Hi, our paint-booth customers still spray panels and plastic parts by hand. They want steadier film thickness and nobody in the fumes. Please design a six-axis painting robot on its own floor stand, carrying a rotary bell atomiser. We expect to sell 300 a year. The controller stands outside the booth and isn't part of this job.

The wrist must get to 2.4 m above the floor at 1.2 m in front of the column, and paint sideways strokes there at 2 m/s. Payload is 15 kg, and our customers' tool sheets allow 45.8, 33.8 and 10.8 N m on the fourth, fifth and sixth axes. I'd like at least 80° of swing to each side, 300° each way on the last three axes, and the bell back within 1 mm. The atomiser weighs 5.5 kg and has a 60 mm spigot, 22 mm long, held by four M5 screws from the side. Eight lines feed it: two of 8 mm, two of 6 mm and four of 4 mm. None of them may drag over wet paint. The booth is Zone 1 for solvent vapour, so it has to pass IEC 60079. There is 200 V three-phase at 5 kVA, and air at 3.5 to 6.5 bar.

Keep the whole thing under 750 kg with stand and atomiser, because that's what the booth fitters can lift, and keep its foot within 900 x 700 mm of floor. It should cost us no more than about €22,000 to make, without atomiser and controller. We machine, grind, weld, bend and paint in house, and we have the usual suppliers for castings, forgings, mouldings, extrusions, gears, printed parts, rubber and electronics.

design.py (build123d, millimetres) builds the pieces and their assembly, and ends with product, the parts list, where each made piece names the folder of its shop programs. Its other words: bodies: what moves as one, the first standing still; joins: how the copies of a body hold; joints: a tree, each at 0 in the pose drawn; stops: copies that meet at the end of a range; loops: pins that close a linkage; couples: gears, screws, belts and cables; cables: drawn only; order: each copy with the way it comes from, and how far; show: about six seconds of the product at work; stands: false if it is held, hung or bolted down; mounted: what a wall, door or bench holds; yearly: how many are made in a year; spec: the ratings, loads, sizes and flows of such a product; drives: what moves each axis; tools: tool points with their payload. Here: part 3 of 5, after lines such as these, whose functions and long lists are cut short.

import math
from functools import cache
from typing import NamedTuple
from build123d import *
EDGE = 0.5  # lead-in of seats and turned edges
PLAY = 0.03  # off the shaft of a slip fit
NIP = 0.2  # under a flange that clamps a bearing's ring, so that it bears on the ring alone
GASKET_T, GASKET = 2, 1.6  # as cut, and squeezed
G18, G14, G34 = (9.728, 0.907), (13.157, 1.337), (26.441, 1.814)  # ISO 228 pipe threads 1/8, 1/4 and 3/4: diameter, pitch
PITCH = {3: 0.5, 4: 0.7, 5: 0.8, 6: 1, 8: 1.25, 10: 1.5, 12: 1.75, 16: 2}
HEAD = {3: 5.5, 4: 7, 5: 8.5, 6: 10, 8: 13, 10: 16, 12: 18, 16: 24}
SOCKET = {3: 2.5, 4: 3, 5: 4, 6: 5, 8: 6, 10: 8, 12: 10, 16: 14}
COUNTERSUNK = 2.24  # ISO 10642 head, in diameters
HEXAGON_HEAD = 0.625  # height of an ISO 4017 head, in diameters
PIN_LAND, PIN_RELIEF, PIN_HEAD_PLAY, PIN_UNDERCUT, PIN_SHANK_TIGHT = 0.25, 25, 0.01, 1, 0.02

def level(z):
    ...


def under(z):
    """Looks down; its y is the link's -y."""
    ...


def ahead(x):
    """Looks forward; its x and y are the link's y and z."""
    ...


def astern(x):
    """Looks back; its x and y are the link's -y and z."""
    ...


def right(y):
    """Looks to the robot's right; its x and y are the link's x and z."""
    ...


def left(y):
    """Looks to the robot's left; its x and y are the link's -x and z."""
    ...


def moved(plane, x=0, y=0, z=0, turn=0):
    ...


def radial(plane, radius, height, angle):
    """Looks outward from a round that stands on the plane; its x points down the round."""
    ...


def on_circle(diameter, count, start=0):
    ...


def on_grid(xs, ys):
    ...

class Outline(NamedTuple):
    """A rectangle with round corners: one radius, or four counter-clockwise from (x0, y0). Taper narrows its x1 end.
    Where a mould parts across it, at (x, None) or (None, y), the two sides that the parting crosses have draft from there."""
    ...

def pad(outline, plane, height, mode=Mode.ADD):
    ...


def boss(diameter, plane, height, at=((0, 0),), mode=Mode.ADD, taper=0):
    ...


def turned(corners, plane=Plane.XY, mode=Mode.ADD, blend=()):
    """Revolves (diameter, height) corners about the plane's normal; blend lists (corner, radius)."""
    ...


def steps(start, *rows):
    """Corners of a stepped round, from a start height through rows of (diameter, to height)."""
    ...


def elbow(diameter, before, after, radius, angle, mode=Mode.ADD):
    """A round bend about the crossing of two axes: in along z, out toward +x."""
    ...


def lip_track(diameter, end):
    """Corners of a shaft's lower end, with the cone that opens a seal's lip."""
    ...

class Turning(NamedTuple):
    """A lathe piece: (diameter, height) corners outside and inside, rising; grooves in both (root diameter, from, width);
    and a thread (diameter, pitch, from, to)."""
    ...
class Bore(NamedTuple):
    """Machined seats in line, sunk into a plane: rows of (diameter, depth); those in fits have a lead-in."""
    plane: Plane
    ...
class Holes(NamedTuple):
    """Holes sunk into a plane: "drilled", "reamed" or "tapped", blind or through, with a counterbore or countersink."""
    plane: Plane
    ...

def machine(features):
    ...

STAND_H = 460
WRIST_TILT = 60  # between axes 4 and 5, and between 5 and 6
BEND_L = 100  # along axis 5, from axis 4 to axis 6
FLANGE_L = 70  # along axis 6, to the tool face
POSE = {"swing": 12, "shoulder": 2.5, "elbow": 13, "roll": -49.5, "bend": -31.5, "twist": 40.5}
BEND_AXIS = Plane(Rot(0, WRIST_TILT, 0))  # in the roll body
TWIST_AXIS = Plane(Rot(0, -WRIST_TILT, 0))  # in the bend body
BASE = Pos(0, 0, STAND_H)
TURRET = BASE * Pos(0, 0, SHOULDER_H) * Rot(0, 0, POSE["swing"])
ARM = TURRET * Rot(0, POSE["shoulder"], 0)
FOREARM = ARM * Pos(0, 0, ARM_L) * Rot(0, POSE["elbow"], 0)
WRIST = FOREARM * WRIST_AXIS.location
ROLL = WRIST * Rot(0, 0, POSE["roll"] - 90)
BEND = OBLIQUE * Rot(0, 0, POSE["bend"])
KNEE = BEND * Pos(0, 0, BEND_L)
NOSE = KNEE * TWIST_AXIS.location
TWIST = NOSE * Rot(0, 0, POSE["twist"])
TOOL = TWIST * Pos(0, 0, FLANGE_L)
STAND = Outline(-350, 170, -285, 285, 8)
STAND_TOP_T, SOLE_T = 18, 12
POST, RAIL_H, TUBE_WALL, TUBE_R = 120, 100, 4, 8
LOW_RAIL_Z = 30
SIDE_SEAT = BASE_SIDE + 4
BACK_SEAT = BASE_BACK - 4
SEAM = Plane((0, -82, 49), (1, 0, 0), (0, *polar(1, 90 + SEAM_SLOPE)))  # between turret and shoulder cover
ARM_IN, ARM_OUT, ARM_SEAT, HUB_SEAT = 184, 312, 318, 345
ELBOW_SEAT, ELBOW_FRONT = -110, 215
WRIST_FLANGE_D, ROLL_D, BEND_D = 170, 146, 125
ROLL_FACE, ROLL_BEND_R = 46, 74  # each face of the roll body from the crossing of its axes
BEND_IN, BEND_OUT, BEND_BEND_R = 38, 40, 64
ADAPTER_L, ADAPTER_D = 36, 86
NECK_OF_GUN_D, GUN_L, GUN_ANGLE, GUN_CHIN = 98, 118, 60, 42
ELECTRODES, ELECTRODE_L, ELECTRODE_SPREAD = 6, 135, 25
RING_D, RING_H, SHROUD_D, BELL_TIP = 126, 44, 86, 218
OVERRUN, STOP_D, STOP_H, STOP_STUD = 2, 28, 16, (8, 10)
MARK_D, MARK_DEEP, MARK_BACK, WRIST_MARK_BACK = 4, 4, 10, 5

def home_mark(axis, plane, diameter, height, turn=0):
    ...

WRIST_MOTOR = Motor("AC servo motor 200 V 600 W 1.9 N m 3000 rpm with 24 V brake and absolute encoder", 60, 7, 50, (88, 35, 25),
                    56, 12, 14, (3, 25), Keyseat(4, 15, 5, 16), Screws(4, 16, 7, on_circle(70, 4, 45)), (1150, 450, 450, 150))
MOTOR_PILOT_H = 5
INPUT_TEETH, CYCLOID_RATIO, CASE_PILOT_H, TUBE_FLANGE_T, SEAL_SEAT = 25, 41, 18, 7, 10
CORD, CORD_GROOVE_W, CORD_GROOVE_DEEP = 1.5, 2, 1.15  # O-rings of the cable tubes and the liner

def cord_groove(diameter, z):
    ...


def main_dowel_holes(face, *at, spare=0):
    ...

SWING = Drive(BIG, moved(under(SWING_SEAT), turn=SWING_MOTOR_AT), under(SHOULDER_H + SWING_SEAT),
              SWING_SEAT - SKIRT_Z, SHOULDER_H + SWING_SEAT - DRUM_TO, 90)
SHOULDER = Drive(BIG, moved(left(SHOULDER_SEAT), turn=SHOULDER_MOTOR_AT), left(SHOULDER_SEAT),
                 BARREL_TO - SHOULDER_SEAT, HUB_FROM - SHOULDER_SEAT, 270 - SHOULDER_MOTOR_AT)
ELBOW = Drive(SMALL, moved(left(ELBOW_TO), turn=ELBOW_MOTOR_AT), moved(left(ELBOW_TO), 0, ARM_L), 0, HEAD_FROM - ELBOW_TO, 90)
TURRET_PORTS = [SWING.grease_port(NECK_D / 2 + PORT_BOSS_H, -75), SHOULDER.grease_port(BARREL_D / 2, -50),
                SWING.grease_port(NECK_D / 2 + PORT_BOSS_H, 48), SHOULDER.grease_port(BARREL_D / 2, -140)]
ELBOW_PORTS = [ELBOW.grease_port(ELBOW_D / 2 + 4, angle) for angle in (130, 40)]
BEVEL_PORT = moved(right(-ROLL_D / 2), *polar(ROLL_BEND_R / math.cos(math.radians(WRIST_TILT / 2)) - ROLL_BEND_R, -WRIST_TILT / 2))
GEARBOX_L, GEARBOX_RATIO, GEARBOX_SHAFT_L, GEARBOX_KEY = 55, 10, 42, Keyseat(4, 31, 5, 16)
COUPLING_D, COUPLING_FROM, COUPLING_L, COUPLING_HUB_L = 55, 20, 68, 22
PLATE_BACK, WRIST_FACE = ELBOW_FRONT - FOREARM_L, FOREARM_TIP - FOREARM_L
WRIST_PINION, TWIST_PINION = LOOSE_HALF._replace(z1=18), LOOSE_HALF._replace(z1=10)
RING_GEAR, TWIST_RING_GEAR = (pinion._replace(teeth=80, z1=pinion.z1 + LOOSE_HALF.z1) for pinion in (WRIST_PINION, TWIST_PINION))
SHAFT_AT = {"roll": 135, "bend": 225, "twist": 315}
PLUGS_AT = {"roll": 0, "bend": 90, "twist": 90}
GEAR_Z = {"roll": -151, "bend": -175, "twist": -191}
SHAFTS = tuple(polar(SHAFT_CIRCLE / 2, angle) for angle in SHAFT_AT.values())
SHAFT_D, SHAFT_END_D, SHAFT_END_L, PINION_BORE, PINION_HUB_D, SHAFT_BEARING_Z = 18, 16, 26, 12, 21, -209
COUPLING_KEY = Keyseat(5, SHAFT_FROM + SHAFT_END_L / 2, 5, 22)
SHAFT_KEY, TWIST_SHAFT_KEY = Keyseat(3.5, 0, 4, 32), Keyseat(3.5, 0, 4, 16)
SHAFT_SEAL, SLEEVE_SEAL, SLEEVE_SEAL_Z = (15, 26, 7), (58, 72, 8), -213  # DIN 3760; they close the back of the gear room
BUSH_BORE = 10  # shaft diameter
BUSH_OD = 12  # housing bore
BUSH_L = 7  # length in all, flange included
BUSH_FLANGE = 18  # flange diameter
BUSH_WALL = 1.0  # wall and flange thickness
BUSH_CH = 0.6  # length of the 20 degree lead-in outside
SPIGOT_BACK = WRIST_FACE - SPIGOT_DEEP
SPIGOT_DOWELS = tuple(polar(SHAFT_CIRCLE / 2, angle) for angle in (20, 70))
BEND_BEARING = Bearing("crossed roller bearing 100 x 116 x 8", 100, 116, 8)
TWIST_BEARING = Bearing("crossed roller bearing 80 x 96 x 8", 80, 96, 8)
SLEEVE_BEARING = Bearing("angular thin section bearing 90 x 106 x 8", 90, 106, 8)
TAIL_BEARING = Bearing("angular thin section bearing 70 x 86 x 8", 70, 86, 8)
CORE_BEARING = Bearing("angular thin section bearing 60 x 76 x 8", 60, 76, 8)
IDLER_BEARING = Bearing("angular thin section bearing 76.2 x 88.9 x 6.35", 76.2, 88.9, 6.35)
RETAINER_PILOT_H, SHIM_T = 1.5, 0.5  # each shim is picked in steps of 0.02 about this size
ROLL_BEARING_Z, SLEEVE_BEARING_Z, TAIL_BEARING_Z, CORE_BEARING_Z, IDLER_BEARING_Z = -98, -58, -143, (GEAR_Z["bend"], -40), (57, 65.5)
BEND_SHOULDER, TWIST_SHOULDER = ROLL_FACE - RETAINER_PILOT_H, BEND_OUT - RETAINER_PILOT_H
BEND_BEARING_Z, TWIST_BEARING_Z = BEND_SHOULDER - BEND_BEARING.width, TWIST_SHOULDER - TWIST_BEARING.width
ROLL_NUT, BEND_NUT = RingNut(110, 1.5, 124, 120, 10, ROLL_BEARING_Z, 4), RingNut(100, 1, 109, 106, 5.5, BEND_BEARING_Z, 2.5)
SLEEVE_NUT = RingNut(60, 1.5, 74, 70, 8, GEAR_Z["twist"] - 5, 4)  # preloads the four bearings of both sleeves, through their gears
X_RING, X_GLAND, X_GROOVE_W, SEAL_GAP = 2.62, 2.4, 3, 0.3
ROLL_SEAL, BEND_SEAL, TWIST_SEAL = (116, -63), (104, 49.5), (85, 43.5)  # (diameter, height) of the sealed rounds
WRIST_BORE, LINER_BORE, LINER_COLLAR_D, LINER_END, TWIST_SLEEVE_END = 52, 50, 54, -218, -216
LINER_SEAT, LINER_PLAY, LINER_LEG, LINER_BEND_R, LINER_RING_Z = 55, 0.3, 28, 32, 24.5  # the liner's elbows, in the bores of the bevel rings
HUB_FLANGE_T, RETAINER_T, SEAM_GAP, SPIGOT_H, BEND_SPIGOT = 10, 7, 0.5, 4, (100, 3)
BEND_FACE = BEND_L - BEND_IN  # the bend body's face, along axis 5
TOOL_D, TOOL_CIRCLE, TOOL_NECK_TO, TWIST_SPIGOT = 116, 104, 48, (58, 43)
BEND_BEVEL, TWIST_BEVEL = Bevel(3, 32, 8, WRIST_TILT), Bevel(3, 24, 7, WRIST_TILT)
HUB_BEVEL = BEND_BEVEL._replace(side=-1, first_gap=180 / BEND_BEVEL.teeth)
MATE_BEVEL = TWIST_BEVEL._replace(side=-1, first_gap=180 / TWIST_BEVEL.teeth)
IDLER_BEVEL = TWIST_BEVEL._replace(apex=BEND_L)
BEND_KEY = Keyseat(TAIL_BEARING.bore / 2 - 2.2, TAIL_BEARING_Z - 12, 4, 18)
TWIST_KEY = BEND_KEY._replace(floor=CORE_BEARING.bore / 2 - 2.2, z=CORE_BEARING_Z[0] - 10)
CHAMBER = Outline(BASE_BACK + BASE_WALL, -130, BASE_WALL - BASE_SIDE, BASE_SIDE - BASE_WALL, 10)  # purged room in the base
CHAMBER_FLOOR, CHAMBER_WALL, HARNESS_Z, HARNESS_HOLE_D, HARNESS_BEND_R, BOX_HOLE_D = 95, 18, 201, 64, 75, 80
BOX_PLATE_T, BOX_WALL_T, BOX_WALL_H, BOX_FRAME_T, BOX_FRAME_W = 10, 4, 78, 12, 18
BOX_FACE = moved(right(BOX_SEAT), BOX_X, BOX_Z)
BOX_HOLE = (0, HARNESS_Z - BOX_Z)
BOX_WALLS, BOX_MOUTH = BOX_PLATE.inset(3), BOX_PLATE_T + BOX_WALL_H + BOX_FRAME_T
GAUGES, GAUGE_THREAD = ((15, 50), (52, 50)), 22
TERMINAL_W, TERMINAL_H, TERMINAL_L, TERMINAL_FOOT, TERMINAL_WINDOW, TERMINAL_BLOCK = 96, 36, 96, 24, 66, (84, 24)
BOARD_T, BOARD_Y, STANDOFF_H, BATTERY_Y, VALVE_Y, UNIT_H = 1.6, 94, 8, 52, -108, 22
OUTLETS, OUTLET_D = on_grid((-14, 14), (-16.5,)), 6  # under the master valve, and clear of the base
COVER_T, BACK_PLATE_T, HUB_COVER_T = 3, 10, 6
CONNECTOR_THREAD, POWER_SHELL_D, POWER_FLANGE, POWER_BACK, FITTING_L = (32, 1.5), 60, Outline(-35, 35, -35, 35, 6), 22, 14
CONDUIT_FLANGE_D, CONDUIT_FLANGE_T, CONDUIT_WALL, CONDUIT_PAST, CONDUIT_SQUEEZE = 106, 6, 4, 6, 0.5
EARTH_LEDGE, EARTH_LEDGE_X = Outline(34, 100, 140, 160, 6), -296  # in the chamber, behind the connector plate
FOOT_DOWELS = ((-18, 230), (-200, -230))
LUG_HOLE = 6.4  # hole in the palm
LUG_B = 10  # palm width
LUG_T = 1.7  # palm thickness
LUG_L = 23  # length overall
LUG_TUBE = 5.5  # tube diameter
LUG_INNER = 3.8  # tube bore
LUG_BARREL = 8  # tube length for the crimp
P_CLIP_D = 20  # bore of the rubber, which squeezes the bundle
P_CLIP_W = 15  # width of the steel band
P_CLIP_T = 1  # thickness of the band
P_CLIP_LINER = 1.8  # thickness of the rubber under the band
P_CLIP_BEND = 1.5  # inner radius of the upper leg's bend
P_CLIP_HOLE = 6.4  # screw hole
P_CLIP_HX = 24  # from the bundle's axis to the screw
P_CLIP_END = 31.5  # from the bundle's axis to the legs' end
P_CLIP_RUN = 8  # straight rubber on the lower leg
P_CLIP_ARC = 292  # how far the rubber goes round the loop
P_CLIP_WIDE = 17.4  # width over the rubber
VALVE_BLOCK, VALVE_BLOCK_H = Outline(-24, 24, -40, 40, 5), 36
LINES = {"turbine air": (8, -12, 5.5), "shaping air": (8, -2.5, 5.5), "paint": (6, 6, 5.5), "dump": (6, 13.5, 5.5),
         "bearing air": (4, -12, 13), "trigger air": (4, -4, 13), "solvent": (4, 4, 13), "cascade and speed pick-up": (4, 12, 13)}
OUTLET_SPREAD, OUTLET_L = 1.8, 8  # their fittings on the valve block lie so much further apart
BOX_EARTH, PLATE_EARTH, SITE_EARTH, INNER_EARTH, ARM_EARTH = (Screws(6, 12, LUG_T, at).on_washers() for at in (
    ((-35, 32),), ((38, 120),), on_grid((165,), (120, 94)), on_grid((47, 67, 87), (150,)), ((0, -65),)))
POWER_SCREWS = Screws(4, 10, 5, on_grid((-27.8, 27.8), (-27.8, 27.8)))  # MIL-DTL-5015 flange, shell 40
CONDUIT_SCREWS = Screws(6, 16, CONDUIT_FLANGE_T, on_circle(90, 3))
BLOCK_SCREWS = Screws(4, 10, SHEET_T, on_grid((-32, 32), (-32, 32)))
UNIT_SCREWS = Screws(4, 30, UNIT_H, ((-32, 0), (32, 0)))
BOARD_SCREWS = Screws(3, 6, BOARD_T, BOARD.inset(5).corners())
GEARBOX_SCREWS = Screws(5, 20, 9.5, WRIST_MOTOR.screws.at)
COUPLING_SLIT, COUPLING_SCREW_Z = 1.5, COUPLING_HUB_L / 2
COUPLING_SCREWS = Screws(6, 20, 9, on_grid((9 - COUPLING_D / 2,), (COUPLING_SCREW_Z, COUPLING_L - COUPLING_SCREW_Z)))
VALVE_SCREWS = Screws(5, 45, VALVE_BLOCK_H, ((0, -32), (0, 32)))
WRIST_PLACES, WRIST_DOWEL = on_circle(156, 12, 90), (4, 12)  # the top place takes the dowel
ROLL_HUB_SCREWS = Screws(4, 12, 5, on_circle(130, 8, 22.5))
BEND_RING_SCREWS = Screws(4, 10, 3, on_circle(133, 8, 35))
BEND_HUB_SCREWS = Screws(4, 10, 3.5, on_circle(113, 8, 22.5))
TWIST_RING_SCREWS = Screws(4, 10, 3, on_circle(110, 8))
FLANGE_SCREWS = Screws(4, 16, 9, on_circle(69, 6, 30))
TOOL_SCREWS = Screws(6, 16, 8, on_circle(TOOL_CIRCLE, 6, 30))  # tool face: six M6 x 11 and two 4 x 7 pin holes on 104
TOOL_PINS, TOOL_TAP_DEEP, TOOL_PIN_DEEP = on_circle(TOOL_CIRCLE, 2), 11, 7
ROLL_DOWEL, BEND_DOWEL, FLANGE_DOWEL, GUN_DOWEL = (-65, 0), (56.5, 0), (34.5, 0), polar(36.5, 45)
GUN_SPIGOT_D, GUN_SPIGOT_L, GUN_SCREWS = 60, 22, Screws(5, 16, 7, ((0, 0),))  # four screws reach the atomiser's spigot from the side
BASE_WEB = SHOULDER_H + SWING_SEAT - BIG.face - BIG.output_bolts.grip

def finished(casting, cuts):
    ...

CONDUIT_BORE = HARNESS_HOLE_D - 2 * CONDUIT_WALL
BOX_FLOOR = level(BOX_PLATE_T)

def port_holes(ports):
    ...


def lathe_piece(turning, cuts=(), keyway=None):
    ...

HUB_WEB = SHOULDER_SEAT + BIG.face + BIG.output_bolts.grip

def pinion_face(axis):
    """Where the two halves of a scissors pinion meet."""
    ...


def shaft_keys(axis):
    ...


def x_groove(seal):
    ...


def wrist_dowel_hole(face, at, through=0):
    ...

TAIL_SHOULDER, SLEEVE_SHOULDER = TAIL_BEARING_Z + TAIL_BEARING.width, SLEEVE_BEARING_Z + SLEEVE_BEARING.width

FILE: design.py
PILOT_RING = Turning(steps(SLEEVE_SHOULDER, (SLEEVE_BEARING.outside - PLAY, SPIGOT_H - ROLL_FACE)),
                     steps(SLEEVE_SHOULDER, (SLEEVE_BEARING.outside - 6, SPIGOT_H - ROLL_FACE)))


def make_pilot_ring():
    """Centres the roll body on its hub."""
    return lathe_piece(PILOT_RING)


CORE_SHOULDER, BEND_SLEEVE_END = CORE_BEARING_Z[1] + CORE_BEARING.width, CORE_BEARING_Z[0] + CORE_BEARING.width + 1
BEND_SLEEVE = Turning(
    [*steps(BEND_SLEEVE_END, (TAIL_BEARING.journal(), TAIL_SHOULDER + 2), (TAIL_BEARING.bore + 2, SLEEVE_BEARING_Z - 1),
            (SLEEVE_BEARING.journal(), SLEEVE_SHOULDER + SHIM_T), (SLEEVE_BEARING.bore + 5, -38), BEND_BEVEL.tips()[1]), BEND_BEVEL.tips()[0]],
    steps(BEND_SLEEVE_END, (CORE_BEARING.bore + 2, CORE_BEARING_Z[1] - 12), (CORE_BEARING.outside - 5, CORE_BEARING_Z[1]), BEND_BEVEL.dish(CORE_BEARING.outside)))


def make_bend_sleeve():
    return lathe_piece(BEND_SLEEVE, [BEND_BEVEL, BEND_KEY])


LINER_SEAT_DEEP = LINER_LEG + LINER_PLAY
TWIST_SLEEVE = Turning(
    [*lip_track(SLEEVE_SEAL[0], TWIST_SLEEVE_END), (SLEEVE_SEAL[0], SLEEVE_NUT.start()),
     *steps(SLEEVE_NUT.start(), (SLEEVE_NUT.d, SLEEVE_NUT.z), (CORE_BEARING.journal(), CORE_SHOULDER + SHIM_T),
            (CORE_BEARING.bore + 6, CORE_SHOULDER + 2), TWIST_BEVEL.tips()[1]), TWIST_BEVEL.tips()[0]],
    steps(TWIST_SLEEVE_END, (WRIST_BORE, -LINER_SEAT_DEEP), TWIST_BEVEL.dish(LINER_SEAT)), (SLEEVE_NUT.relief(),), thread=SLEEVE_NUT.shaft_thread())


def make_twist_sleeve():
    return lathe_piece(TWIST_SLEEVE, [TWIST_BEVEL, TWIST_KEY])


BEND_GEAR_L, TWIST_GEAR_ENDS = TAIL_BEARING_Z - GEAR_Z["bend"], (SLEEVE_NUT.z - GEAR_Z["twist"], CORE_BEARING_Z[0] - GEAR_Z["twist"])
BEND_GEAR = Turning(steps(0, (RING_GEAR.tip(), RING_GEAR.z1), (TAIL_BEARING.outside - 3, BEND_GEAR_L - 1), (TAIL_BEARING.bore + 7, BEND_GEAR_L)),
                    steps(0, (CORE_BEARING.outside, CORE_BEARING.width), (TAIL_BEARING.bore, BEND_GEAR_L)))
TWIST_GEAR = Turning(steps(TWIST_GEAR_ENDS[0], (SLEEVE_NUT.outside, 0), (RING_GEAR.tip(), TWIST_RING_GEAR.z1), (CORE_BEARING.bore + 7, TWIST_GEAR_ENDS[1])),
                     steps(TWIST_GEAR_ENDS[0], (CORE_BEARING.bore, TWIST_GEAR_ENDS[1])))


def make_bend_gear():
    """Its back holds the twist sleeve's rear bearing."""
    return lathe_piece(BEND_GEAR, [RING_GEAR], BEND_KEY)


def make_twist_gear():
    return lathe_piece(TWIST_GEAR, [TWIST_RING_GEAR], TWIST_KEY)


def shim(bore, outside):
    with BuildPart() as piece:
        with BuildSketch():
            Circle(outside / 2)
            Circle(bore / 2, mode=Mode.SUBTRACT)
        extrude(amount=SHIM_T)
    return piece.part


def make_bend_shim():
    """Sets the mesh of the bend sleeve with the bend hub."""
    return shim(SLEEVE_BEARING.bore + SEAL_GAP, SLEEVE_BEARING.bore + 6)


def make_twist_shim():
    """Sets the mesh of the twist sleeve with the idler."""
    return shim(CORE_BEARING.bore + SEAL_GAP, CORE_BEARING.bore + 6)


def make_idler_shim():
    """The outer one sets the idler's mesh with the twist hub, and the inner one preloads its bearings."""
    return shim(IDLER_BEARING.outside - 5.5, IDLER_BEARING.outside - SEAL_GAP)


# Its collar is shut in between sleeve and bulkhead
HOSE_LINER = Turning(steps(LINER_END, (LINER_COLLAR_D, TWIST_SLEEVE_END), (WRIST_BORE + 0.08, -LINER_SEAT_DEEP - EDGE)),
                     steps(LINER_END, (LINER_BORE, -LINER_SEAT_DEEP - EDGE)))
LINER_D = LINER_SEAT - LINER_PLAY
LINER_RINGS = level(-LINER_RING_Z), BEND_AXIS.offset(LINER_RING_Z)


def make_hose_liner():
    return lathe_piece(HOSE_LINER)


def make_liner_elbow():
    """Walls the hoses off from a bevel mesh and its grease. The two rings turn round its legs; the long legs of both elbows meet in the idler."""
    legs = LINER_LEG, (BEND_L - LINER_PLAY) / 2
    root, z, width = cord_groove(LINER_D, 0)
    with BuildPart() as liner:
        elbow(LINER_D, *legs, LINER_BEND_R, WRIST_TILT)
        elbow(LINER_BORE, *legs, LINER_BEND_R, WRIST_TILT, Mode.SUBTRACT)
        for plane in LINER_RINGS:
            turned([(root, z), (LINER_SEAT, z), (LINER_SEAT, z + width), (root, z + width)], plane, Mode.SUBTRACT)
    return liner.part


ROLL_BODY_BEND, ROLL_ROOM_D = (ROLL_FACE, ROLL_FACE, ROLL_BEND_R, WRIST_TILT), 93
BEND_BODY_BEND, BEND_ROOM_D = (BEND_IN, BEND_OUT, BEND_BEND_R, -WRIST_TILT), 79


@cache
def roll_body_casting():
    with BuildPart() as body:
        elbow(ROLL_D, *ROLL_BODY_BEND)
        elbow(ROLL_ROOM_D, *ROLL_BODY_BEND, Mode.SUBTRACT)
    return body.part


ROLL_BODY_FACES = under(-ROLL_FACE), BEND_AXIS.offset(ROLL_FACE)
BEVEL_ROOM = (102, 24)
ROLL_BODY_CUTS = [
    Bore(ROLL_BODY_FACES[0], ((SLEEVE_BEARING.outside, SPIGOT_H + NIP), BEVEL_ROOM), (SLEEVE_BEARING.outside,)),
    Bore(ROLL_BODY_FACES[1], ((BEND_BEARING.outside, ROLL_FACE - BEND_BEARING_Z), (BEND_NUT.outside + 2, ROLL_FACE - BEND_NUT.start() + 1), BEVEL_ROOM),
         (BEND_BEARING.outside,)),
    ROLL_HUB_SCREWS.tapped(ROLL_BODY_FACES[0]), wrist_dowel_hole(ROLL_BODY_FACES[0], ROLL_DOWEL), BEND_RING_SCREWS.tapped(ROLL_BODY_FACES[1])]
ROLL_BODY_JIG_HOLES = [*port_holes([BEVEL_PORT]), home_mark("wrist", Plane.XY, ROLL_D, WRIST_MARK_BACK - ROLL_FACE),
                       home_mark("wrist", BEND_AXIS, ROLL_D, ROLL_FACE - WRIST_MARK_BACK)]


def make_roll_body():
    return finished(roll_body_casting(), ROLL_BODY_CUTS + ROLL_BODY_JIG_HOLES)


BEND_HUB_FRONT = ROLL_FACE + RETAINER_T + SEAM_GAP
IDLER_SHOULDER, IDLER_ROOM_D, IDLER_ROOM_FROM = IDLER_BEARING_Z[0] + IDLER_BEARING.width, 84, 33
IDLER_SEAT = IDLER_BEARING.outside + PLAY  # G7: the hub closes the stack, so it slides over the outer ring by hand, and its screws bring the preload on
BEND_HUB = Turning(
    [HUB_BEVEL.tips()[0], *steps(HUB_BEVEL.tips()[1][1], (HUB_BEVEL.tips()[1][0], BEND_NUT.start()), (BEND_NUT.d, BEND_BEARING_Z),
                                 (BEND_BEARING.journal(), BEND_SHOULDER), (BEND_SEAL[0], BEND_HUB_FRONT), (BEND_D, BEND_FACE),
                                 (BEND_SPIGOT[0] - PLAY, BEND_FACE + BEND_SPIGOT[1]))],
    steps(HUB_BEVEL.dish(77)[1], (77, IDLER_ROOM_FROM), (IDLER_ROOM_D, IDLER_BEARING_Z[0] - SHIM_T), (IDLER_SEAT, BEND_FACE + BEND_SPIGOT[1])),
    (BEND_NUT.relief(),), thread=BEND_NUT.shaft_thread())
BEND_HUB_HOLES = [BEND_HUB_SCREWS.clear(under(BEND_HUB_FRONT), BEND_FACE - BEND_HUB_FRONT, BEND_FACE - BEND_HUB_FRONT - BEND_HUB_SCREWS.grip),
                  wrist_dowel_hole(level(BEND_FACE), BEND_DOWEL, BEND_FACE - BEND_HUB_FRONT)]


def make_bend_hub():
    return lathe_piece(BEND_HUB, [HUB_BEVEL, *BEND_HUB_HOLES])


def retainer_turning(outside, bearing, seal, face):
    """Its pilot centres it in the bearing's seat and clamps the outer ring; its bore holds the X-ring."""
    return Turning(steps(-RETAINER_PILOT_H, (bearing.outside - PLAY, NIP), (outside, RETAINER_T)),
                   steps(-RETAINER_PILOT_H, (bearing.outside - 7, 1 - RETAINER_PILOT_H), (seal[0] + SEAL_GAP, RETAINER_T)),
                   inner_grooves=(x_groove((seal[0], seal[1] - face)),))


BEND_RETAINER = retainer_turning(ROLL_D + 2, BEND_BEARING, BEND_SEAL, ROLL_FACE)
TWIST_RETAINER = retainer_turning(BEND_D, TWIST_BEARING, TWIST_SEAL, BEND_OUT)
BEND_RETAINER_HOLES, TWIST_RETAINER_HOLES = ([s.clear(level(RETAINER_T), RETAINER_T, RETAINER_T - s.grip)] for s in (BEND_RING_SCREWS, TWIST_RING_SCREWS))


def make_bend_retainer():
    return lathe_piece(BEND_RETAINER, BEND_RETAINER_HOLES)


def make_twist_retainer():
    return lathe_piece(TWIST_RETAINER, TWIST_RETAINER_HOLES)


IDLER_TOP = IDLER_BEARING_Z[1] + IDLER_BEARING.width
IDLER = Turning(
    [MATE_BEVEL.tips()[0], *steps(MATE_BEVEL.tips()[1][1], (MATE_BEVEL.tips()[1][0], IDLER_BEARING_Z[0]), (IDLER_BEARING.journal(), IDLER_SHOULDER),
                                  (80, IDLER_BEARING_Z[1]), (IDLER_BEARING.journal(), IDLER_TOP), IDLER_BEVEL.tips()[1]), IDLER_BEVEL.tips()[0]],
    [MATE_BEVEL.dish(LINER_SEAT), IDLER_BEVEL.dish(LINER_SEAT)])


def make_twist_idler():
    """Its two bearings stand face to face as a close pair, one on each side of its collar."""
    return lathe_piece(IDLER, [MATE_BEVEL, IDLER_BEVEL])


@cache
def bend_body_casting():
    """Cast like the roll body"""
    with BuildPart() as body:
        elbow(BEND_D, *BEND_BODY_BEND)
        elbow(BEND_ROOM_D, *BEND_BODY_BEND, Mode.SUBTRACT)
    return body.part


BEND_BODY_FACES = under(-BEND_IN), TWIST_AXIS.offset(BEND_OUT)
BEND_BODY_CUTS = [
    Bore(BEND_BODY_FACES[0], ((BEND_SPIGOT[0], IDLER_BEARING_Z[1] - BEND_FACE), (IDLER_BEARING.outside, IDLER_TOP + SHIM_T - BEND_FACE),
                              (IDLER_ROOM_D, BEND_IN - 14)), (BEND_SPIGOT[0], IDLER_BEARING.outside)),
    Bore(BEND_BODY_FACES[1], ((TWIST_BEARING.outside, BEND_OUT - TWIST_BEARING_Z), (TWIST_BEARING.outside - 6, BEND_OUT - TWIST_BEARING_Z + 3),
                              (IDLER_ROOM_D, BEND_OUT - 14)), (TWIST_BEARING.outside,)),
    BEND_HUB_SCREWS.tapped(BEND_BODY_FACES[0]), wrist_dowel_hole(BEND_BODY_FACES[0], BEND_DOWEL), TWIST_RING_SCREWS.tapped(BEND_BODY_FACES[1])]
BEND_BODY_JIG_HOLES = [home_mark("wrist", Plane.XY, BEND_D, WRIST_MARK_BACK - BEND_IN), home_mark("wrist", TWIST_AXIS, BEND_D, BEND_OUT - WRIST_MARK_BACK)]


def make_bend_body():
    return finished(bend_body_casting(), BEND_BODY_CUTS + BEND_BODY_JIG_HOLES)


TWIST_HUB_FACE = TWIST_SHOULDER - NIP

TWIST_HUB = Turning(
    [MATE_BEVEL.tips()[0], *steps(MATE_BEVEL.tips()[1][1], (MATE_BEVEL.tips()[1][0], TWIST_BEARING_Z - 2.5), (TWIST_BEARING.bore + 5, TWIST_BEARING_Z),
                                  (TWIST_BEARING.journal(), TWIST_HUB_FACE), (TWIST_SPIGOT[0] - PLAY, TWIST_SPIGOT[1]))],
    steps(MATE_BEVEL.dish(LINER_SEAT)[1], (LINER_SEAT, LINER_SEAT_DEEP), (LINER_BORE, TWIST_SPIGOT[1])))
TWIST_HUB_HOLES = [FLANGE_SCREWS.tapped(level(TWIST_HUB_FACE)), wrist_dowel_hole(level(TWIST_HUB_FACE), FLANGE_DOWEL)]


def make_twist_hub():
    return lathe_piece(TWIST_HUB, [MATE_BEVEL, *TWIST_HUB_HOLES])


TOOL_FLOOR = FLANGE_L - 14
TOOL_FLANGE = Turning(steps(TWIST_SHOULDER, (TWIST_SEAL[0], TOOL_NECK_TO), (TOOL_D, FLANGE_L)),
                      steps(TWIST_SHOULDER, (TWIST_SPIGOT[0], TWIST_SPIGOT[1] + 0.5), (LINER_BORE, TOOL_FLOOR), (84, FLANGE_L)))
TOOL_FLANGE_HOLES = [FLANGE_SCREWS.clear(level(TOOL_FLOOR), TOOL_FLOOR - TWIST_SHOULDER, TOOL_FLOOR - TWIST_HUB_FACE - FLANGE_SCREWS.grip),
                     wrist_dowel_hole(level(TOOL_FLOOR), FLANGE_DOWEL, TOOL_FLOOR - TWIST_SHOULDER),
                     Holes(level(FLANGE_L), TOOL_SCREWS.at, TOOL_SCREWS.size, TOOL_TAP_DEEP, "tapped"),
                     Holes(level(FLANGE_L), TOOL_PINS, WRIST_DOWEL[0], TOOL_PIN_DEEP, "reamed")]
TOOL_FLANGE_MARK = home_mark("wrist", Plane.XY, TOOL_D, TOOL_NECK_TO + WRIST_MARK_BACK)


def make_tool_flange():
    """Its neck clamps the twist bearing's inner ring, and is the X-ring's track."""
    return lathe_piece(TOOL_FLANGE, [*TOOL_FLANGE_HOLES, TOOL_FLANGE_MARK])


def gun_screw_faces(diameter, plane=Plane.XY):
    return [radial(plane, diameter / 2, ADAPTER_L - GUN_SPIGOT_L / 2, 90 * k) for k in range(4)]


ADAPTER = Turning(steps(0, (TOOL_D, TOOL_SCREWS.grip), (ADAPTER_D, ADAPTER_L)),
                  steps(0, (LINER_BORE, ADAPTER_L - GUN_SPIGOT_L - 1), (GUN_SPIGOT_D, ADAPTER_L)), tuple((ADAPTER_D - 3, z, 2.6) for z in (18, 27)))
ADAPTER_WALL = (ADAPTER_D - GUN_SPIGOT_D) / 2
ADAPTER_HOLES = [TOOL_SCREWS.clear(under(0), TOOL_SCREWS.grip), Holes(under(0), TOOL_PINS, WRIST_DOWEL[0], TOOL_SCREWS.grip, "reamed", True),
                 wrist_dowel_hole(level(ADAPTER_L), GUN_DOWEL),
                 *[GUN_SCREWS.clear(face, ADAPTER_WALL + 1, ADAPTER_WALL - GUN_SCREWS.grip) for face in gun_screw_faces(ADAPTER_D)]]


def make_adapter():
    return lathe_piece(ADAPTER, ADAPTER_HOLES)


# ---------------------------------------------------------------- bought parts
def ring(bore, outside, z0, z1, mode=Mode.ADD):
    turned([(bore, z0), (outside, z0), (outside, z1), (bore, z1)], mode=mode)


def rod(start, *rows, plane=Plane.XY, mode=Mode.ADD):
    turned([(0, start), *steps(start, *rows), (0, rows[-1][1])], plane, mode)


def hexagon(flats, z, height, mode=Mode.ADD):
    with BuildSketch(level(z)) as plan:
        RegularPolygon(flats / 2, 6, major_radius=False)
    extrude(plan.sketch, height, mode=mode)


def clipped_square(side, diagonal, z0, z1):
    with BuildSketch(level(z0)) as plan:
        Rectangle(side, side)
        Rectangle(diagonal, diagonal, rotation=45, mode=Mode.INTERSECT)
    extrude(plan.sketch, z1 - z0)


@cache
def make_screw(size, length, flush, hexagon_head):
    with BuildPart() as screw:
        shank = [(0, -length), (size - PITCH[size], -length), (size, PITCH[size] / 2 - length)]
        if hexagon_head:
            turned([*shank, (size, 0), (0, 0)])
            hexagon(HEAD[size], 0, HEXAGON_HEAD * size)
        else:
            head = [(size, (1 - COUNTERSUNK) * size / 2), (COUNTERSUNK * size, 0), (0, 0)] if flush else \
                [(size, 0), (HEAD[size], 0), (HEAD[size], 0.9 * size), (0.9 * HEAD[size], size), (0, size)]
            turned(shank + head)
            hexagon(SOCKET[size] - flush, head[-1][1], -size / 2, Mode.SUBTRACT)
    return screw.part


@cache
def make_washer(bore, outside, thickness):
    with BuildPart() as washer:
        ring(bore, outside, 0, thickness)
    return washer.part


def make_clip(clip):
    """Its upper face is z = 0."""
    with BuildPart() as part:
        ring(clip.root, clip.outside, -clip.width, 0)
        Box(clip.outside, 2, 2 * clip.width, align=(Align.MIN, Align.CENTER, Align.CENTER), mode=Mode.SUBTRACT)
    return part.part


def make_pin(diameter, length):
    return lathe_piece(Turning(steps(0, (diameter, length)), steps(0, (0, length))))


def make_diamond_pin(diameter, length, shank):
    """Its round shank is pressed in. The head keeps a land toward +y and -y only, so it clocks a piece and leaves it free along x."""
    head, land = diameter - PIN_HEAD_PLAY, PIN_LAND * diameter / 2
    corner = math.sqrt(head ** 2 / 4 - land ** 2)
    ridge = land + corner * math.tan(math.radians(PIN_RELIEF))
    with BuildPart() as pin:
        Turning(steps(0, (diameter + PIN_SHANK_TIGHT, shank), (diameter - PIN_UNDERCUT, shank + PIN_UNDERCUT), (head, length)),
                steps(0, (0, length))).build()
        with BuildSketch(level(shank)):
            Polygon((land, -corner), (land, -diameter), (diameter, -diameter), (diameter, diameter), (land, diameter), (land, corner), (ridge, 0), align=None)
            mirror(about=Plane.YZ)
        extrude(amount=length, mode=Mode.SUBTRACT)
    return pin.part


def fitted_key(seat):
    with BuildSketch(seat.plane()) as plan:
        SlotOverall(seat.length, seat.width)
    extrude(plan.sketch, seat.width)


def make_key(seat):
    """Its underside's middle is the origin."""
    with BuildPart() as key:
        fitted_key(seat._replace(floor=0, z=0))
    return key.part


def make_o_ring(shaft, bore):
    """Lies in a groove of the shaft, and seals in the bore."""
    with BuildPart() as cord:
        Torus((cord_groove(shaft, 0)[0] + bore) / 4, CORD / 2)
    return cord.part


def make_x_ring(seal):
    lobe = 0.22 * X_RING
    with BuildPart() as cord:
        with BuildSketch(Plane.XZ):
            with Locations(((seal[0] + X_GLAND) / 2, 0)):
                Rectangle(X_RING - 1.2 * lobe, X_RING - 1.2 * lobe)
                with GridLocations(X_RING - 2 * lobe, X_RING - 2 * lobe, 2, 2):
                    Circle(lobe)
        revolve(axis=Axis.Z)
    return cord.part


def race(middle, z, size):
    return (middle, z - size), (middle + 2 * size, z), (middle, z + size)


@cache
def make_inner_ring(b):
    middle = (b.bore + b.outside) / 2 - 1
    with BuildPart() as part:
        Turning([(middle, 0), *race(middle, b.width / 2, 2), (middle, b.width)], steps(0, (b.bore, b.width))).build()
    return part.part


@cache
def make_outer_ring(b):
    middle = (b.bore + b.outside) / 2
    with BuildPart() as part:
        Turning(steps(0, (b.outside, b.width)), [(middle, 0), *race(middle, b.width / 2, 1.52), (middle, b.width)]).build()
    return part.part


def make_shaft_bush():
    lead = BUSH_CH * math.tan(math.radians(20))
    with BuildPart() as bush:
        with Locations((0, 0, BUSH_WALL - BUSH_L)):
            Cylinder(BUSH_OD / 2, BUSH_L, align=(Align.CENTER, Align.CENTER, Align.MIN))
        chamfer(bush.edges().filter_by(GeomType.CIRCLE).sort_by(Axis.Z)[0], BUSH_CH, lead, reference=bush.faces().filter_by(GeomType.CYLINDER)[0])
        Cylinder(BUSH_FLANGE / 2, BUSH_WALL, align=(Align.CENTER, Align.CENTER, Align.MIN))
        Cylinder(BUSH_BORE / 2, 3 * BUSH_L, mode=Mode.SUBTRACT)
        fillet(bush.edges().filter_by(GeomType.CIRCLE).group_by(Axis.Z)[-1].sort_by(SortBy.RADIUS)[0], 0.9 * BUSH_WALL)  # the bend
        with Locations((0, -BUSH_FLANGE / 2, 0)):
            Box(0.1 + 0.008 * BUSH_OD, BUSH_FLANGE, 3 * BUSH_L, mode=Mode.SUBTRACT)  # the joint
    return bush.part


def make_shaft_seal(shaft, outside, width):
    """Stands on z = 0 with its lip toward the grease."""
    lip = shaft - 0.3
    with BuildPart() as seal:
        turned([(lip + 2, 0), (outside, 0), (outside, width), (outside - 3, width), (outside - 3, 1.5), (lip + 4, 1.5),
                (lip + 3, width - 1), (lip, width - 2)])
    return seal.part


@cache
def make_stator(m):
    long, circle = m.lengths[0], 2 * math.hypot(*m.screws.at[0])
    with BuildPart() as stator:
        clipped_square(m.square, circle + HEAD[m.screws.size] + 2, -m.flange, 0)
        clipped_square(m.square, circle - HEAD[m.screws.size] - 2, -long, -m.flange)
        boss(m.pilot - PLAY, Plane.XY, MOTOR_PILOT_H)
        with Locations(m.sockets()[0]):
            Box(m.plug, m.plug, m.plug)
        rod(-long, (m.shaft + 0.05, 10 - long), (m.square / 2 + 1, -16), (m.shaft + 6.05, MOTOR_PILOT_H), mode=Mode.SUBTRACT)
        m.screws.clear(Plane.XY, m.flange).cut()
    return stator.part


@cache
def make_rotor(m, end_screw=None):
    """Sold with its key."""
    with BuildPart() as rotor:
        rod(-sum(m.lengths[:2]) - 10, (m.shaft, 10.05 - m.lengths[0]), (m.square / 2, -16.05), (m.shaft + 6, m.seat[0]), (m.shaft - PLAY, m.seat[1] - EDGE))
        fitted_key(m.key)
        if end_screw:
            end_screw.tapped(level(m.seat[1] - EDGE)).cut()
    return rotor.part


@cache
def make_brake(m):
    z0, z1 = -sum(m.lengths[:2]), -m.lengths[0]
    with BuildPart() as brake:
        ring(m.shaft + 0.1, m.square - 2, z0, z1)
        ring(m.square - 12, m.square, z1 - 12, z1 - 9, Mode.SUBTRACT)  # the disc's gap
    return brake.part


@cache
def make_encoder(m):
    z0, z1 = -sum(m.lengths), -sum(m.lengths[:2])
    with BuildPart() as encoder:
        turned([(0, z0), (m.encoder, z0), (m.encoder, z1), (m.shaft + 1, z1), (m.shaft + 1, z1 - 11), (0, z1 - 11)], blend=[(1, 5)])
        x, _, z = m.sockets()[1]
        boss(m.plug - 4, ahead(m.shaft), x - m.shaft, [(0, z)])
        with Locations(m.sockets()[1]):
            Box(m.plug, m.plug, m.plug)
    return encoder.part


def main_races(r, play):
    """The reducer's pair of angular-contact bearings."""
    return [*race(r.carrier - 6 + play, r.back + 14, 5), *race(r.carrier - 6 + play, r.front - 14, 5)]


@cache
def make_reducer_case(r):
    with BuildPart() as case:
        turned([*steps(r.back, (r.pilot - 12, -CASE_PILOT_H), (r.pilot - PLAY, 0), r.flange, (r.pilot, r.front)),
                (r.carrier - 5.9, r.front), *main_races(r, 0.1)[::-1], (r.carrier - 5.9, r.back)])
        r.case_bolts.clear(level(r.flange[1]), r.flange[1]).cut()
    return case.part


@cache
def make_reducer_carrier(r):
    bore = r.tube[1] + 18.1
    with BuildPart() as carrier:
        turned([(r.carrier - 6, r.back), *main_races(r, 0), (r.carrier - 6, r.front + 1), *steps(r.front + 1, (r.carrier - PLAY, r.face)),
                *steps(r.face, (r.tube[2], r.face - TUBE_FLANGE_T)), (bore, r.face - TUBE_FLANGE_T), *race(bore, r.back + 12, 3)[::-1], (bore, r.back)])
        machine([*r.carrier_holes(), main_dowel_holes(level(r.face), r.dowel())])
    return carrier.part


@cache
def make_centre_gear(r):
    bore, journal = r.tube[1] + 3, r.tube[1] + 18
    with BuildPart() as gear:
        turned([(bore, r.gear.z0), *steps(r.gear.z0, (r.gear.tip(), r.gear.z1)), (journal, r.gear.z1), *race(journal, r.back + 12, 3),
                (journal, r.back + 30), (bore, r.back + 30)])
        r.gear.cut()
    return gear.part


GEARBOX_HOLES = [GEARBOX_SCREWS.tapped(Plane.XY), WRIST_MOTOR.screws.tapped(under(-GEARBOX_L))]
GEARBOX_SUN = 30 - GEARBOX_L  # where the input ends and the planet carrier begins


def make_gearbox_case():
    m = WRIST_MOTOR
    with BuildPart() as case:
        clipped_square(m.square, 79, -GEARBOX_L, 0)
        boss(m.pilot - PLAY, Plane.XY, MOTOR_PILOT_H)
        rod(-GEARBOX_L, (m.pilot, 6 - GEARBOX_L), (26.1, 12 - GEARBOX_L), (40.1, -6), (m.shaft + 6.1, MOTOR_PILOT_H), mode=Mode.SUBTRACT)
        machine(GEARBOX_HOLES)
    return case.part


def make_gearbox_input():
    with BuildPart() as sun:
        rod(6.5 - GEARBOX_L, (26, 12.05 - GEARBOX_L), (40, GEARBOX_SUN - 0.05))
        boss(WRIST_MOTOR.shaft, level(-GEARBOX_L), WRIST_MOTOR.seat[1] - EDGE, mode=Mode.SUBTRACT)
        WRIST_MOTOR.key.cut_hub(-GEARBOX_L, WRIST_MOTOR.seat[1] - EDGE - GEARBOX_L)
    return sun.part


def make_gearbox_output():
    with BuildPart() as carrier:
        rod(GEARBOX_SUN, (40, -6.05), (WRIST_MOTOR.shaft + 6, COUPLING_FROM), (WRIST_MOTOR.shaft - PLAY, GEARBOX_SHAFT_L))
        fitted_key(GEARBOX_KEY)
    return carrier.part


COUPLING_CHEEK = right(COUPLING_SLIT / 2)


def make_coupling():
    """A steel bellows between two slit, keyed hubs."""
    inner = COUPLING_L - COUPLING_HUB_L
    folds = [(COUPLING_D - (3 if k % 2 else 12), COUPLING_HUB_L + (inner - COUPLING_HUB_L) * (k + 1) / 7) for k in range(7)]
    with BuildPart() as coupling:
        Turning(steps(0, (COUPLING_D, COUPLING_HUB_L), *folds, (COUPLING_D, COUPLING_L)),
                steps(0, (WRIST_MOTOR.shaft, COUPLING_HUB_L), (COUPLING_D - 15, inner), (SHAFT_END_D, COUPLING_L))).build()
        for key, z in ((GEARBOX_KEY, 0), (COUPLING_KEY, inner)):
            key.cut_hub(z, z + COUPLING_HUB_L)
            with Locations((0, 0, z)):
                Box(COUPLING_D, COUPLING_SLIT, COUPLING_HUB_L, align=(Align.MAX, Align.CENTER, Align.MIN), mode=Mode.SUBTRACT)
        reach = COUPLING_D / 2
        machine([COUPLING_SCREWS.clear(COUPLING_CHEEK.offset(reach), reach, reach - COUPLING_SCREWS.grip), COUPLING_SCREWS.tapped(COUPLING_CHEEK)])
    return coupling.part


def make_grease_nipple():
    with BuildPart() as nipple:
        rod(-7, (G18[0], 0), (4.5, 10), (6.5, 13))
        hexagon(11, 0, 5)
    return nipple.part


def make_grease_plug():
    with BuildPart() as plug:
        rod(-8, (G18[0], 0), (14, 3))
        hexagon(5, 3, -5, Mode.SUBTRACT)
    return plug.part


def make_stop_pad():
    with BuildPart() as buffer:
        turned([(0, -STOP_STUD[1]), *steps(-STOP_STUD[1], (STOP_STUD[0], 0)), (STOP_D, 0), (STOP_D - 4, STOP_H), (0, STOP_H)], blend=[(4, 2)])
    return buffer.part


def make_connector():
    with BuildPart() as socket:
        rod(-FITTING_L, (CONNECTOR_THREAD[0], 0), (40, 24), (44, 38))
        hexagon(46, 0, 7)
        boss(34, level(24), 14, mode=Mode.SUBTRACT)
        boss(1, level(24), 10, [at for k in (1, 2, 3) for at in on_circle(8.5 * k, 6 * k)])
        boss(4, level(24), 14, [(17, 0)])  # its key
    return socket.part


def make_power_connector():
    """Size 8 contacts for earth and the phases of the three main motors; size 16 for the wrist's phases and the brakes."""
    with BuildPart() as socket:
        rod(-POWER_BACK, (POWER_SHELL_D, 0), (POWER_SHELL_D + 3.5, 30))
        pad(POWER_FLANGE, Plane.XY, POWER_SCREWS.grip)
        boss(POWER_SHELL_D - 3, level(12), 18, mode=Mode.SUBTRACT)
        boss(3.6, level(12), 16)  # earth makes first
        boss(3.6, level(12), 13, on_circle(27, 9))
        boss(1.6, level(12), 13, on_circle(46, 21))
        boss(4, level(12), 18, [(POWER_SHELL_D / 2 - 1.5, 0)])  # its key
        POWER_SCREWS.clear(level(POWER_SCREWS.grip), POWER_SCREWS.grip).cut()
    return socket.part


def make_conduit():
    """Guards the harness and the purge air between the base's chamber and axis 1."""
    with BuildPart() as bend:
        rise = BASE_WEB - HARNESS_Z
        boss(CONDUIT_FLANGE_D, level(-rise), CONDUIT_FLANGE_T)
        elbow(HARNESS_HOLE_D, rise, CONDUIT_PAST - CHAMBER.x1, HARNESS_BEND_R, -90)
        boss(HARNESS_HOLE_D + 3, astern(CHAMBER.x1), 4)  # the bead that holds it in the wall
        elbow(CONDUIT_BORE, rise, CONDUIT_PAST - CHAMBER.x1, HARNESS_BEND_R, -90, Mode.SUBTRACT)
        CONDUIT_SCREWS.clear(level(CONDUIT_FLANGE_T - rise), CONDUIT_FLANGE_T).cut()
    return bend.part


def make_earth_lug():
    end = LUG_L - LUG_B / 2
    with BuildPart() as lug:
        with BuildSketch():
            Circle(LUG_B / 2)
            with Locations((LUG_B / 4, 0)):
                Rectangle(LUG_B / 2 + 0.2, LUG_B)
            Circle(LUG_HOLE / 2, mode=Mode.SUBTRACT)
        extrude(amount=LUG_T)
        with BuildSketch(Plane.YZ.offset(LUG_B / 2)):  # the flat palm opens into the tube
            with Locations((0, LUG_T / 2)):
                RectangleRounded(LUG_B, LUG_T, 0.2 * LUG_T)
        with BuildSketch(Plane.YZ.offset(end - LUG_BARREL)):
            with Locations((0, LUG_TUBE / 2)):
                RectangleRounded(LUG_TUBE, LUG_TUBE, LUG_TUBE / 2 - 0.02)  # as good as round
        loft()
        with BuildSketch(Plane.YZ.offset(end - LUG_BARREL)):
            with Locations((0, LUG_TUBE / 2)):
                Circle(LUG_TUBE / 2)
        extrude(amount=LUG_BARREL)
        with BuildSketch(Plane.YZ.offset(end)):
            with Locations((0, LUG_TUBE / 2)):
                Circle(LUG_INNER / 2)
        extrude(amount=-LUG_BARREL, mode=Mode.SUBTRACT)
        with Locations((end - LUG_BARREL + 1.3, 0, LUG_TUBE)):
            Cylinder(0.8, LUG_TUBE, mode=Mode.SUBTRACT)  # to see that the wire is home
    return lug.part


def make_p_clip_band():
    r, b = P_CLIP_D / 2 + P_CLIP_LINER + P_CLIP_T / 2, P_CLIP_BEND + P_CLIP_T / 2  # to the middle of the band: the loop, the upper leg's bend
    zl, zu = r + P_CLIP_T / 2, 1.5 * P_CLIP_T + 0.2
    fall = math.asin((zl - zu - b) / (r + b))
    xb = (r + b) * math.cos(fall)
    deg = math.degrees(fall)
    with BuildPart() as band:
        with BuildLine(Plane.XZ) as path:
            Line((P_CLIP_END, P_CLIP_T / 2), (0, P_CLIP_T / 2))
            CenterArc((0, zl), r, -90, -270 - deg)
            CenterArc((xb, zu + b), b, 180 - deg, 90 + deg)
            Line((xb, zu), (P_CLIP_END, zu))
        with BuildSketch(Plane(origin=(P_CLIP_END, 0, P_CLIP_T / 2), x_dir=(0, 1, 0), z_dir=(-1, 0, 0))):
            Rectangle(P_CLIP_W, P_CLIP_T)
        sweep(path=path.line)
        with Locations((P_CLIP_HX, 0)):
            Cylinder(P_CLIP_HOLE / 2, 10, mode=Mode.SUBTRACT)
        fillet(band.edges().filter_by(Axis.Z).group_by(Axis.X)[-1], 0.4 * P_CLIP_W)  # the legs' rounded ends
    return band.part


def make_p_clip_liner():
    r = P_CLIP_D / 2 + P_CLIP_LINER  # the band's inside
    zl = r + P_CLIP_T
    with BuildPart() as liner:
        with BuildSketch(Plane.YZ) as channel:  # a channel that grips the band's edges
            with Locations((0, (P_CLIP_T + P_CLIP_LINER - 0.8) / 2)):
                Rectangle(P_CLIP_WIDE, P_CLIP_T + P_CLIP_LINER + 0.8)
            with Locations((0, P_CLIP_T / 2)):
                Rectangle(P_CLIP_W + 0.1, P_CLIP_T + 0.1, mode=Mode.SUBTRACT)
            with Locations((0, -0.5)):
                Rectangle(P_CLIP_W - 4, 1.2, mode=Mode.SUBTRACT)
        extrude(amount=P_CLIP_RUN)
        revolve(channel.sketch, axis=Axis((0, 0, zl), (0, 1, 0)), revolution_arc=P_CLIP_ARC)
        split(bisect_by=Plane.XY)  # the screw presses the lips flat on the face below
    return liner.part


def make_air_fitting(thread, flats, tube):
    with BuildPart() as fitting:
        rod(-FITTING_L, (thread[0], 0), (flats - 2, 20), (flats, 23))
        hexagon(flats, 0, 7)
        boss(tube, level(-FITTING_L), FITTING_L + 23, mode=Mode.SUBTRACT)
    return fitting.part


def make_relief_valve():
    with BuildPart() as valve:
        rod(-FITTING_L, (G34[0], 0), (30, 36), (24, 40))
        hexagon(32, 0, 9)
        boss(20, level(-FITTING_L), FITTING_L + 9, mode=Mode.SUBTRACT)  # up to its poppet
        for k in range(6):
            boss(9, radial(Plane.XY, 15, 24, 60 * k), -3, mode=Mode.SUBTRACT)
    return valve.part


def make_pressure_switch():
    with BuildPart() as gauge:
        turned([(0, -26), *steps(-26, (GAUGE_THREAD, 0), (30, 7)), (24, 7), (24, 6), (0, 6)], blend=[(4, 2)])
    return gauge.part


def make_panel_nut():
    with BuildPart() as nut:
        hexagon(27, 0, 4)
        boss(GAUGE_THREAD, Plane.XY, 4, mode=Mode.SUBTRACT)
    return nut.part


BLOCK_HOLES = BLOCK_SCREWS.tapped(under(0))


def make_terminal_block():
    """Its spring clamps face the lid; the leads come in from below and from the sides."""
    side, height = TERMINAL_BLOCK
    with BuildPart() as block:
        pad(Outline(-side / 2, side / 2, -side / 2, side / 2, 3), Plane.XY, height)
        boss(5, level(height), -4, on_grid(range(-35, 36, 10), range(-35, 36, 10)), Mode.SUBTRACT)
        BLOCK_HOLES.cut()
    return block.part


def make_battery():
    with BuildPart() as pack:
        pad(Outline(-40, 40, -12, 12, 4), Plane.XY, UNIT_H)
        UNIT_SCREWS.clear(level(UNIT_H), UNIT_H).cut()
    return pack.part


def make_master_valve():
    with BuildPart() as valve:
        pad(Outline(-42, 42, -23, 16, 2), Plane.XY, UNIT_H)
        boss(10, ahead(42), -4, [(-12, UNIT_H / 2)], Mode.SUBTRACT)  # inlet, open to the box
        boss(OUTLET_D, Plane.XY, 4, OUTLETS, Mode.SUBTRACT)
        boss(30, level(UNIT_H), 38)
        UNIT_SCREWS.clear(level(UNIT_H), UNIT_H).cut()
    return valve.part


STANDOFF_STUD = 6
STANDOFF_HOLE = Holes(level(STANDOFF_H), ((0, 0),), BOARD_SCREWS.size, 5.5, "tapped")


def make_standoff():
    with BuildPart() as standoff:
        hexagon(5.5, 0, STANDOFF_H)
        boss(BOARD_SCREWS.size, Plane.XY, -STANDOFF_STUD)
        STANDOFF_HOLE.cut()
    return standoff.part


def outlet(across, over):
    """Where a line leaves the valve block, toward the wrist."""
    return moved(astern(VALVE_BLOCK.x0), -OUTLET_SPREAD * across, OUTLET_SPREAD * over)


def make_valve_block():
    """The booth's lines plug into its top, its valves and the multi-coupling under it."""
    with BuildPart() as block:
        pad(VALVE_BLOCK, Plane.XY, VALVE_BLOCK_H)
        for at in on_grid((-11, 11), (-20, 0, 20)):
            rod(0, (17, 12), (8, 19), plane=moved(level(VALVE_BLOCK_H), *at))
        for x in (-11, 11):
            rod(0, (15, 12), (9, 34), plane=moved(left(VALVE_BLOCK.y1), x, VALVE_BLOCK_H / 2))
        for d, *at in LINES.values():
            boss(d + 4, outlet(*at), OUTLET_L)
        inlets = moved(right(VALVE_BLOCK.y0), 0, VALVE_BLOCK_H / 2)
        boss(34, inlets, OUTLET_L)
        boss(5, inlets, OUTLET_L, [*on_circle(25, 12), *on_circle(10, 4)], Mode.SUBTRACT)
        VALVE_SCREWS.clear(level(VALVE_BLOCK_H), VALVE_BLOCK_H).cut()
    return block.part


GUN_FACE = under(ADAPTER_L - GUN_L)
GUN_HOLES = [GUN_SCREWS.tapped(face) for face in gun_screw_faces(GUN_SPIGOT_D, level(-GUN_L))]


def make_atomiser_neck():
    with BuildPart() as neck:
        elbow(NECK_OF_GUN_D, GUN_L - ADAPTER_L, GUN_CHIN, NECK_OF_GUN_D / 2 + 2, GUN_ANGLE)
        turned(Turning(steps(-1, (GUN_SPIGOT_D - PLAY, GUN_SPIGOT_L)), steps(-1, (0, GUN_SPIGOT_L))).corners(), GUN_FACE)
        machine([*GUN_HOLES, wrist_dowel_hole(GUN_FACE, (GUN_DOWEL[0], -GUN_DOWEL[1]))])
    return neck.part


def make_electrode_ring():
    top = GUN_CHIN + RING_H
    with BuildPart() as crown:
        turned([(0, GUN_CHIN), (RING_D - 12, GUN_CHIN), (RING_D, top), (0, top)], blend=[(1, 7)])
        for k in range(ELECTRODES):
            root = Rot(0, 0, 360 * k / ELECTRODES) * Pos(RING_D / 2 - 16, 0, top - 14) * Rot(0, ELECTRODE_SPREAD, 0)
            turned([(0, 0), (21, 0), (9, ELECTRODE_L - 6), (3, ELECTRODE_L), (0, ELECTRODE_L)], Plane(root))
    return crown.part


def make_bell_shroud():
    top = GUN_CHIN + RING_H
    with BuildPart() as shroud:
        turned([(0, top), (SHROUD_D - 4, top), (SHROUD_D, top + 64), (44, BELL_TIP - 8), (0, BELL_TIP - 8)], blend=[(2, 90)])
    return shroud.part


def make_bell_cup():
    with BuildPart() as cup:
        turned([(0, BELL_TIP - 8), (30, BELL_TIP - 8), (40, BELL_TIP), (38, BELL_TIP), (20, BELL_TIP - 5), (0, BELL_TIP - 5)])
    return cup.part


# ---------------------------------------------------------------- places
def second_pin(first, second):
    """The place of a diamond pin; it is free along the line to the round pin."""
    return Pos(*second) * Rot(0, 0, math.degrees(math.atan2(second[1] - first[1], second[0] - first[0])))


TRAINS = tuple(SHAFT_AT)
MAIN = {"swing": (SWING, TURRET, BASE), "shoulder": (SHOULDER, TURRET, ARM), "elbow": (ELBOW, FOREARM, ARM)}
CASES = [own * drive.seat.location for drive, own, _ in MAIN.values()]
CARRIERS = [other * drive.output.location for drive, _, other in MAIN.values()]
STATORS = [own * drive.motor_face().location for drive, own, _ in MAIN.values()]
ROTORS = [own * drive.shaft().location for drive, own, _ in MAIN.values()]
GEARBOXES = [WRIST * Pos(*at, PLATE_BACK) for at in SHAFTS]
WRIST_MOTORS = [box * Pos(0, 0, -GEARBOX_L) * Rot(0, 0, PLUGS_AT[axis]) for axis, box in zip(TRAINS, GEARBOXES)]
DRIVE_SHAFTS = [WRIST * Pos(*at) * Rot(0, 0, SHAFT_AT[axis] + 180 + 180 / WRIST_PINION.teeth) for axis, at in zip(TRAINS, SHAFTS)]
COUPLINGS = [shaft * Pos(0, 0, PLATE_BACK + COUPLING_FROM) for shaft in DRIVE_SHAFTS]
KEYED_HALVES = [shaft * Pos(0, 0, GEAR_Z[axis]) for axis, shaft in zip(TRAINS, DRIVE_SHAFTS)]
LOOSE_HALVES = [shaft * Pos(0, 0, pinion_face(axis)) for axis, shaft in zip(TRAINS, DRIVE_SHAFTS)]
PINION_KEYS = [shaft * Pos(SHAFT_KEY.floor, 0, shaft_keys(axis)[1].z) for axis, shaft in zip(TRAINS, DRIVE_SHAFTS)]
LINER_ELBOWS = [ROLL, NOSE * Rot(0, 180, 0)]
MAIN_DIAMOND_PINS = [*[carrier * Pos(*drive.reducer.dowel(), drive.reducer.face) for carrier, (drive, _, _) in zip(CARRIERS, MAIN.values())],
                     BASE * second_pin(*FOOT_DOWELS)]
BEND_SLEEVE_AT = ROLL * Rot(0, 0, POSE["bend"])
TWIST_SLEEVE_AT = BEND_SLEEVE_AT * Rot(0, 0, POSE["twist"])
GEAR_KEYS = {"bend": (BEND_SLEEVE_AT, BEND_KEY), "twist": (TWIST_SLEEVE_AT, TWIST_KEY)}
WRIST_DOWELS = [WRIST * Pos(*WRIST_PLACES[0], WRIST_FACE), TOOL * Pos(*TOOL_PINS[0]),
                WRIST * Pos(*SPIGOT_DOWELS[0], SPIGOT_BACK), ROLL * moved(ROLL_BODY_FACES[0], *ROLL_DOWEL).location,
                KNEE * moved(BEND_BODY_FACES[0], *BEND_DOWEL).location, TWIST * Pos(*FLANGE_DOWEL, TWIST_HUB_FACE), TOOL * Pos(*GUN_DOWEL, ADAPTER_L)]
WRIST_DIAMOND_PINS = [TOOL * second_pin(*TOOL_PINS), WRIST * Pos(0, 0, SPIGOT_BACK) * second_pin(*SPIGOT_DOWELS)]
IDLER_AT = BEND * Rot(0, 0, POSE["twist"])
BOX = BASE * BOX_FACE.offset(GASKET).location
BLOCK = BOX * Pos(*BOX_HOLE, BOX_PLATE_T + TERMINAL_H)
BACK = BASE * astern(BACK_SEAT).offset(GASKET + BACK_PLATE_T).location
RAIL_Z = LOW_RAIL_Z + RAIL_H / 2, STAND_H - STAND_TOP_T - RAIL_H / 2
SOLES = Pos(STAND.x0, 0, 0) * Rot(0, 0, 180), Pos(STAND.x1, 0, 0)
SEATS = {"side": BASE * left(SIDE_SEAT).location, "back": BASE * astern(BACK_SEAT).location, "box": BASE * BOX_FACE.location,
         "shoulder": TURRET * SEAM.location, "hub": ARM * left(HUB_SEAT).location, "arm": ARM * left(ARM_SEAT).location,
         "case": FOREARM * right(ELBOW_SEAT).location, "lid": BOX * Pos(0, 0, BOX_MOUTH)}
# Each earth point: its body, its screws, its face, and the way its lugs point
EARTHS = {"box earth": ("base", BOX_EARTH, BOX * BOX_FLOOR.location, -90), "plate earth": ("base", PLATE_EARTH, BACK, -30),
          "site earth": ("base", SITE_EARTH, SEATS["back"], 215), "inner earth": ("base", INNER_EARTH, BASE * astern(EARTH_LEDGE_X).location, 90),
          "arm earth": ("lower arm", ARM_EARTH, ARM * left(HUB_WEB).location, 90)}
EARTH_LUGS = {job: [face * Pos(*at) * Rot(0, 0, turn) for at in screws.at] for job, (_, screws, face, turn) in EARTHS.items()}
LUG_JOBS = [job for job, lugs in EARTH_LUGS.items() for _ in lugs]
LUG_COPIES = {job: [f"Earth lug-{k}" for k, owner in enumerate(LUG_JOBS, 1) if owner == job] for job in EARTHS}
AS_GASKET, AS_COVER = Pos(0, 0, (GASKET - GASKET_T) / 2), Pos(0, 0, GASKET)
GREASE_INLETS = [*[TURRET * port.location for port in TURRET_PORTS[:2]], FOREARM * ELBOW_PORTS[0].location]
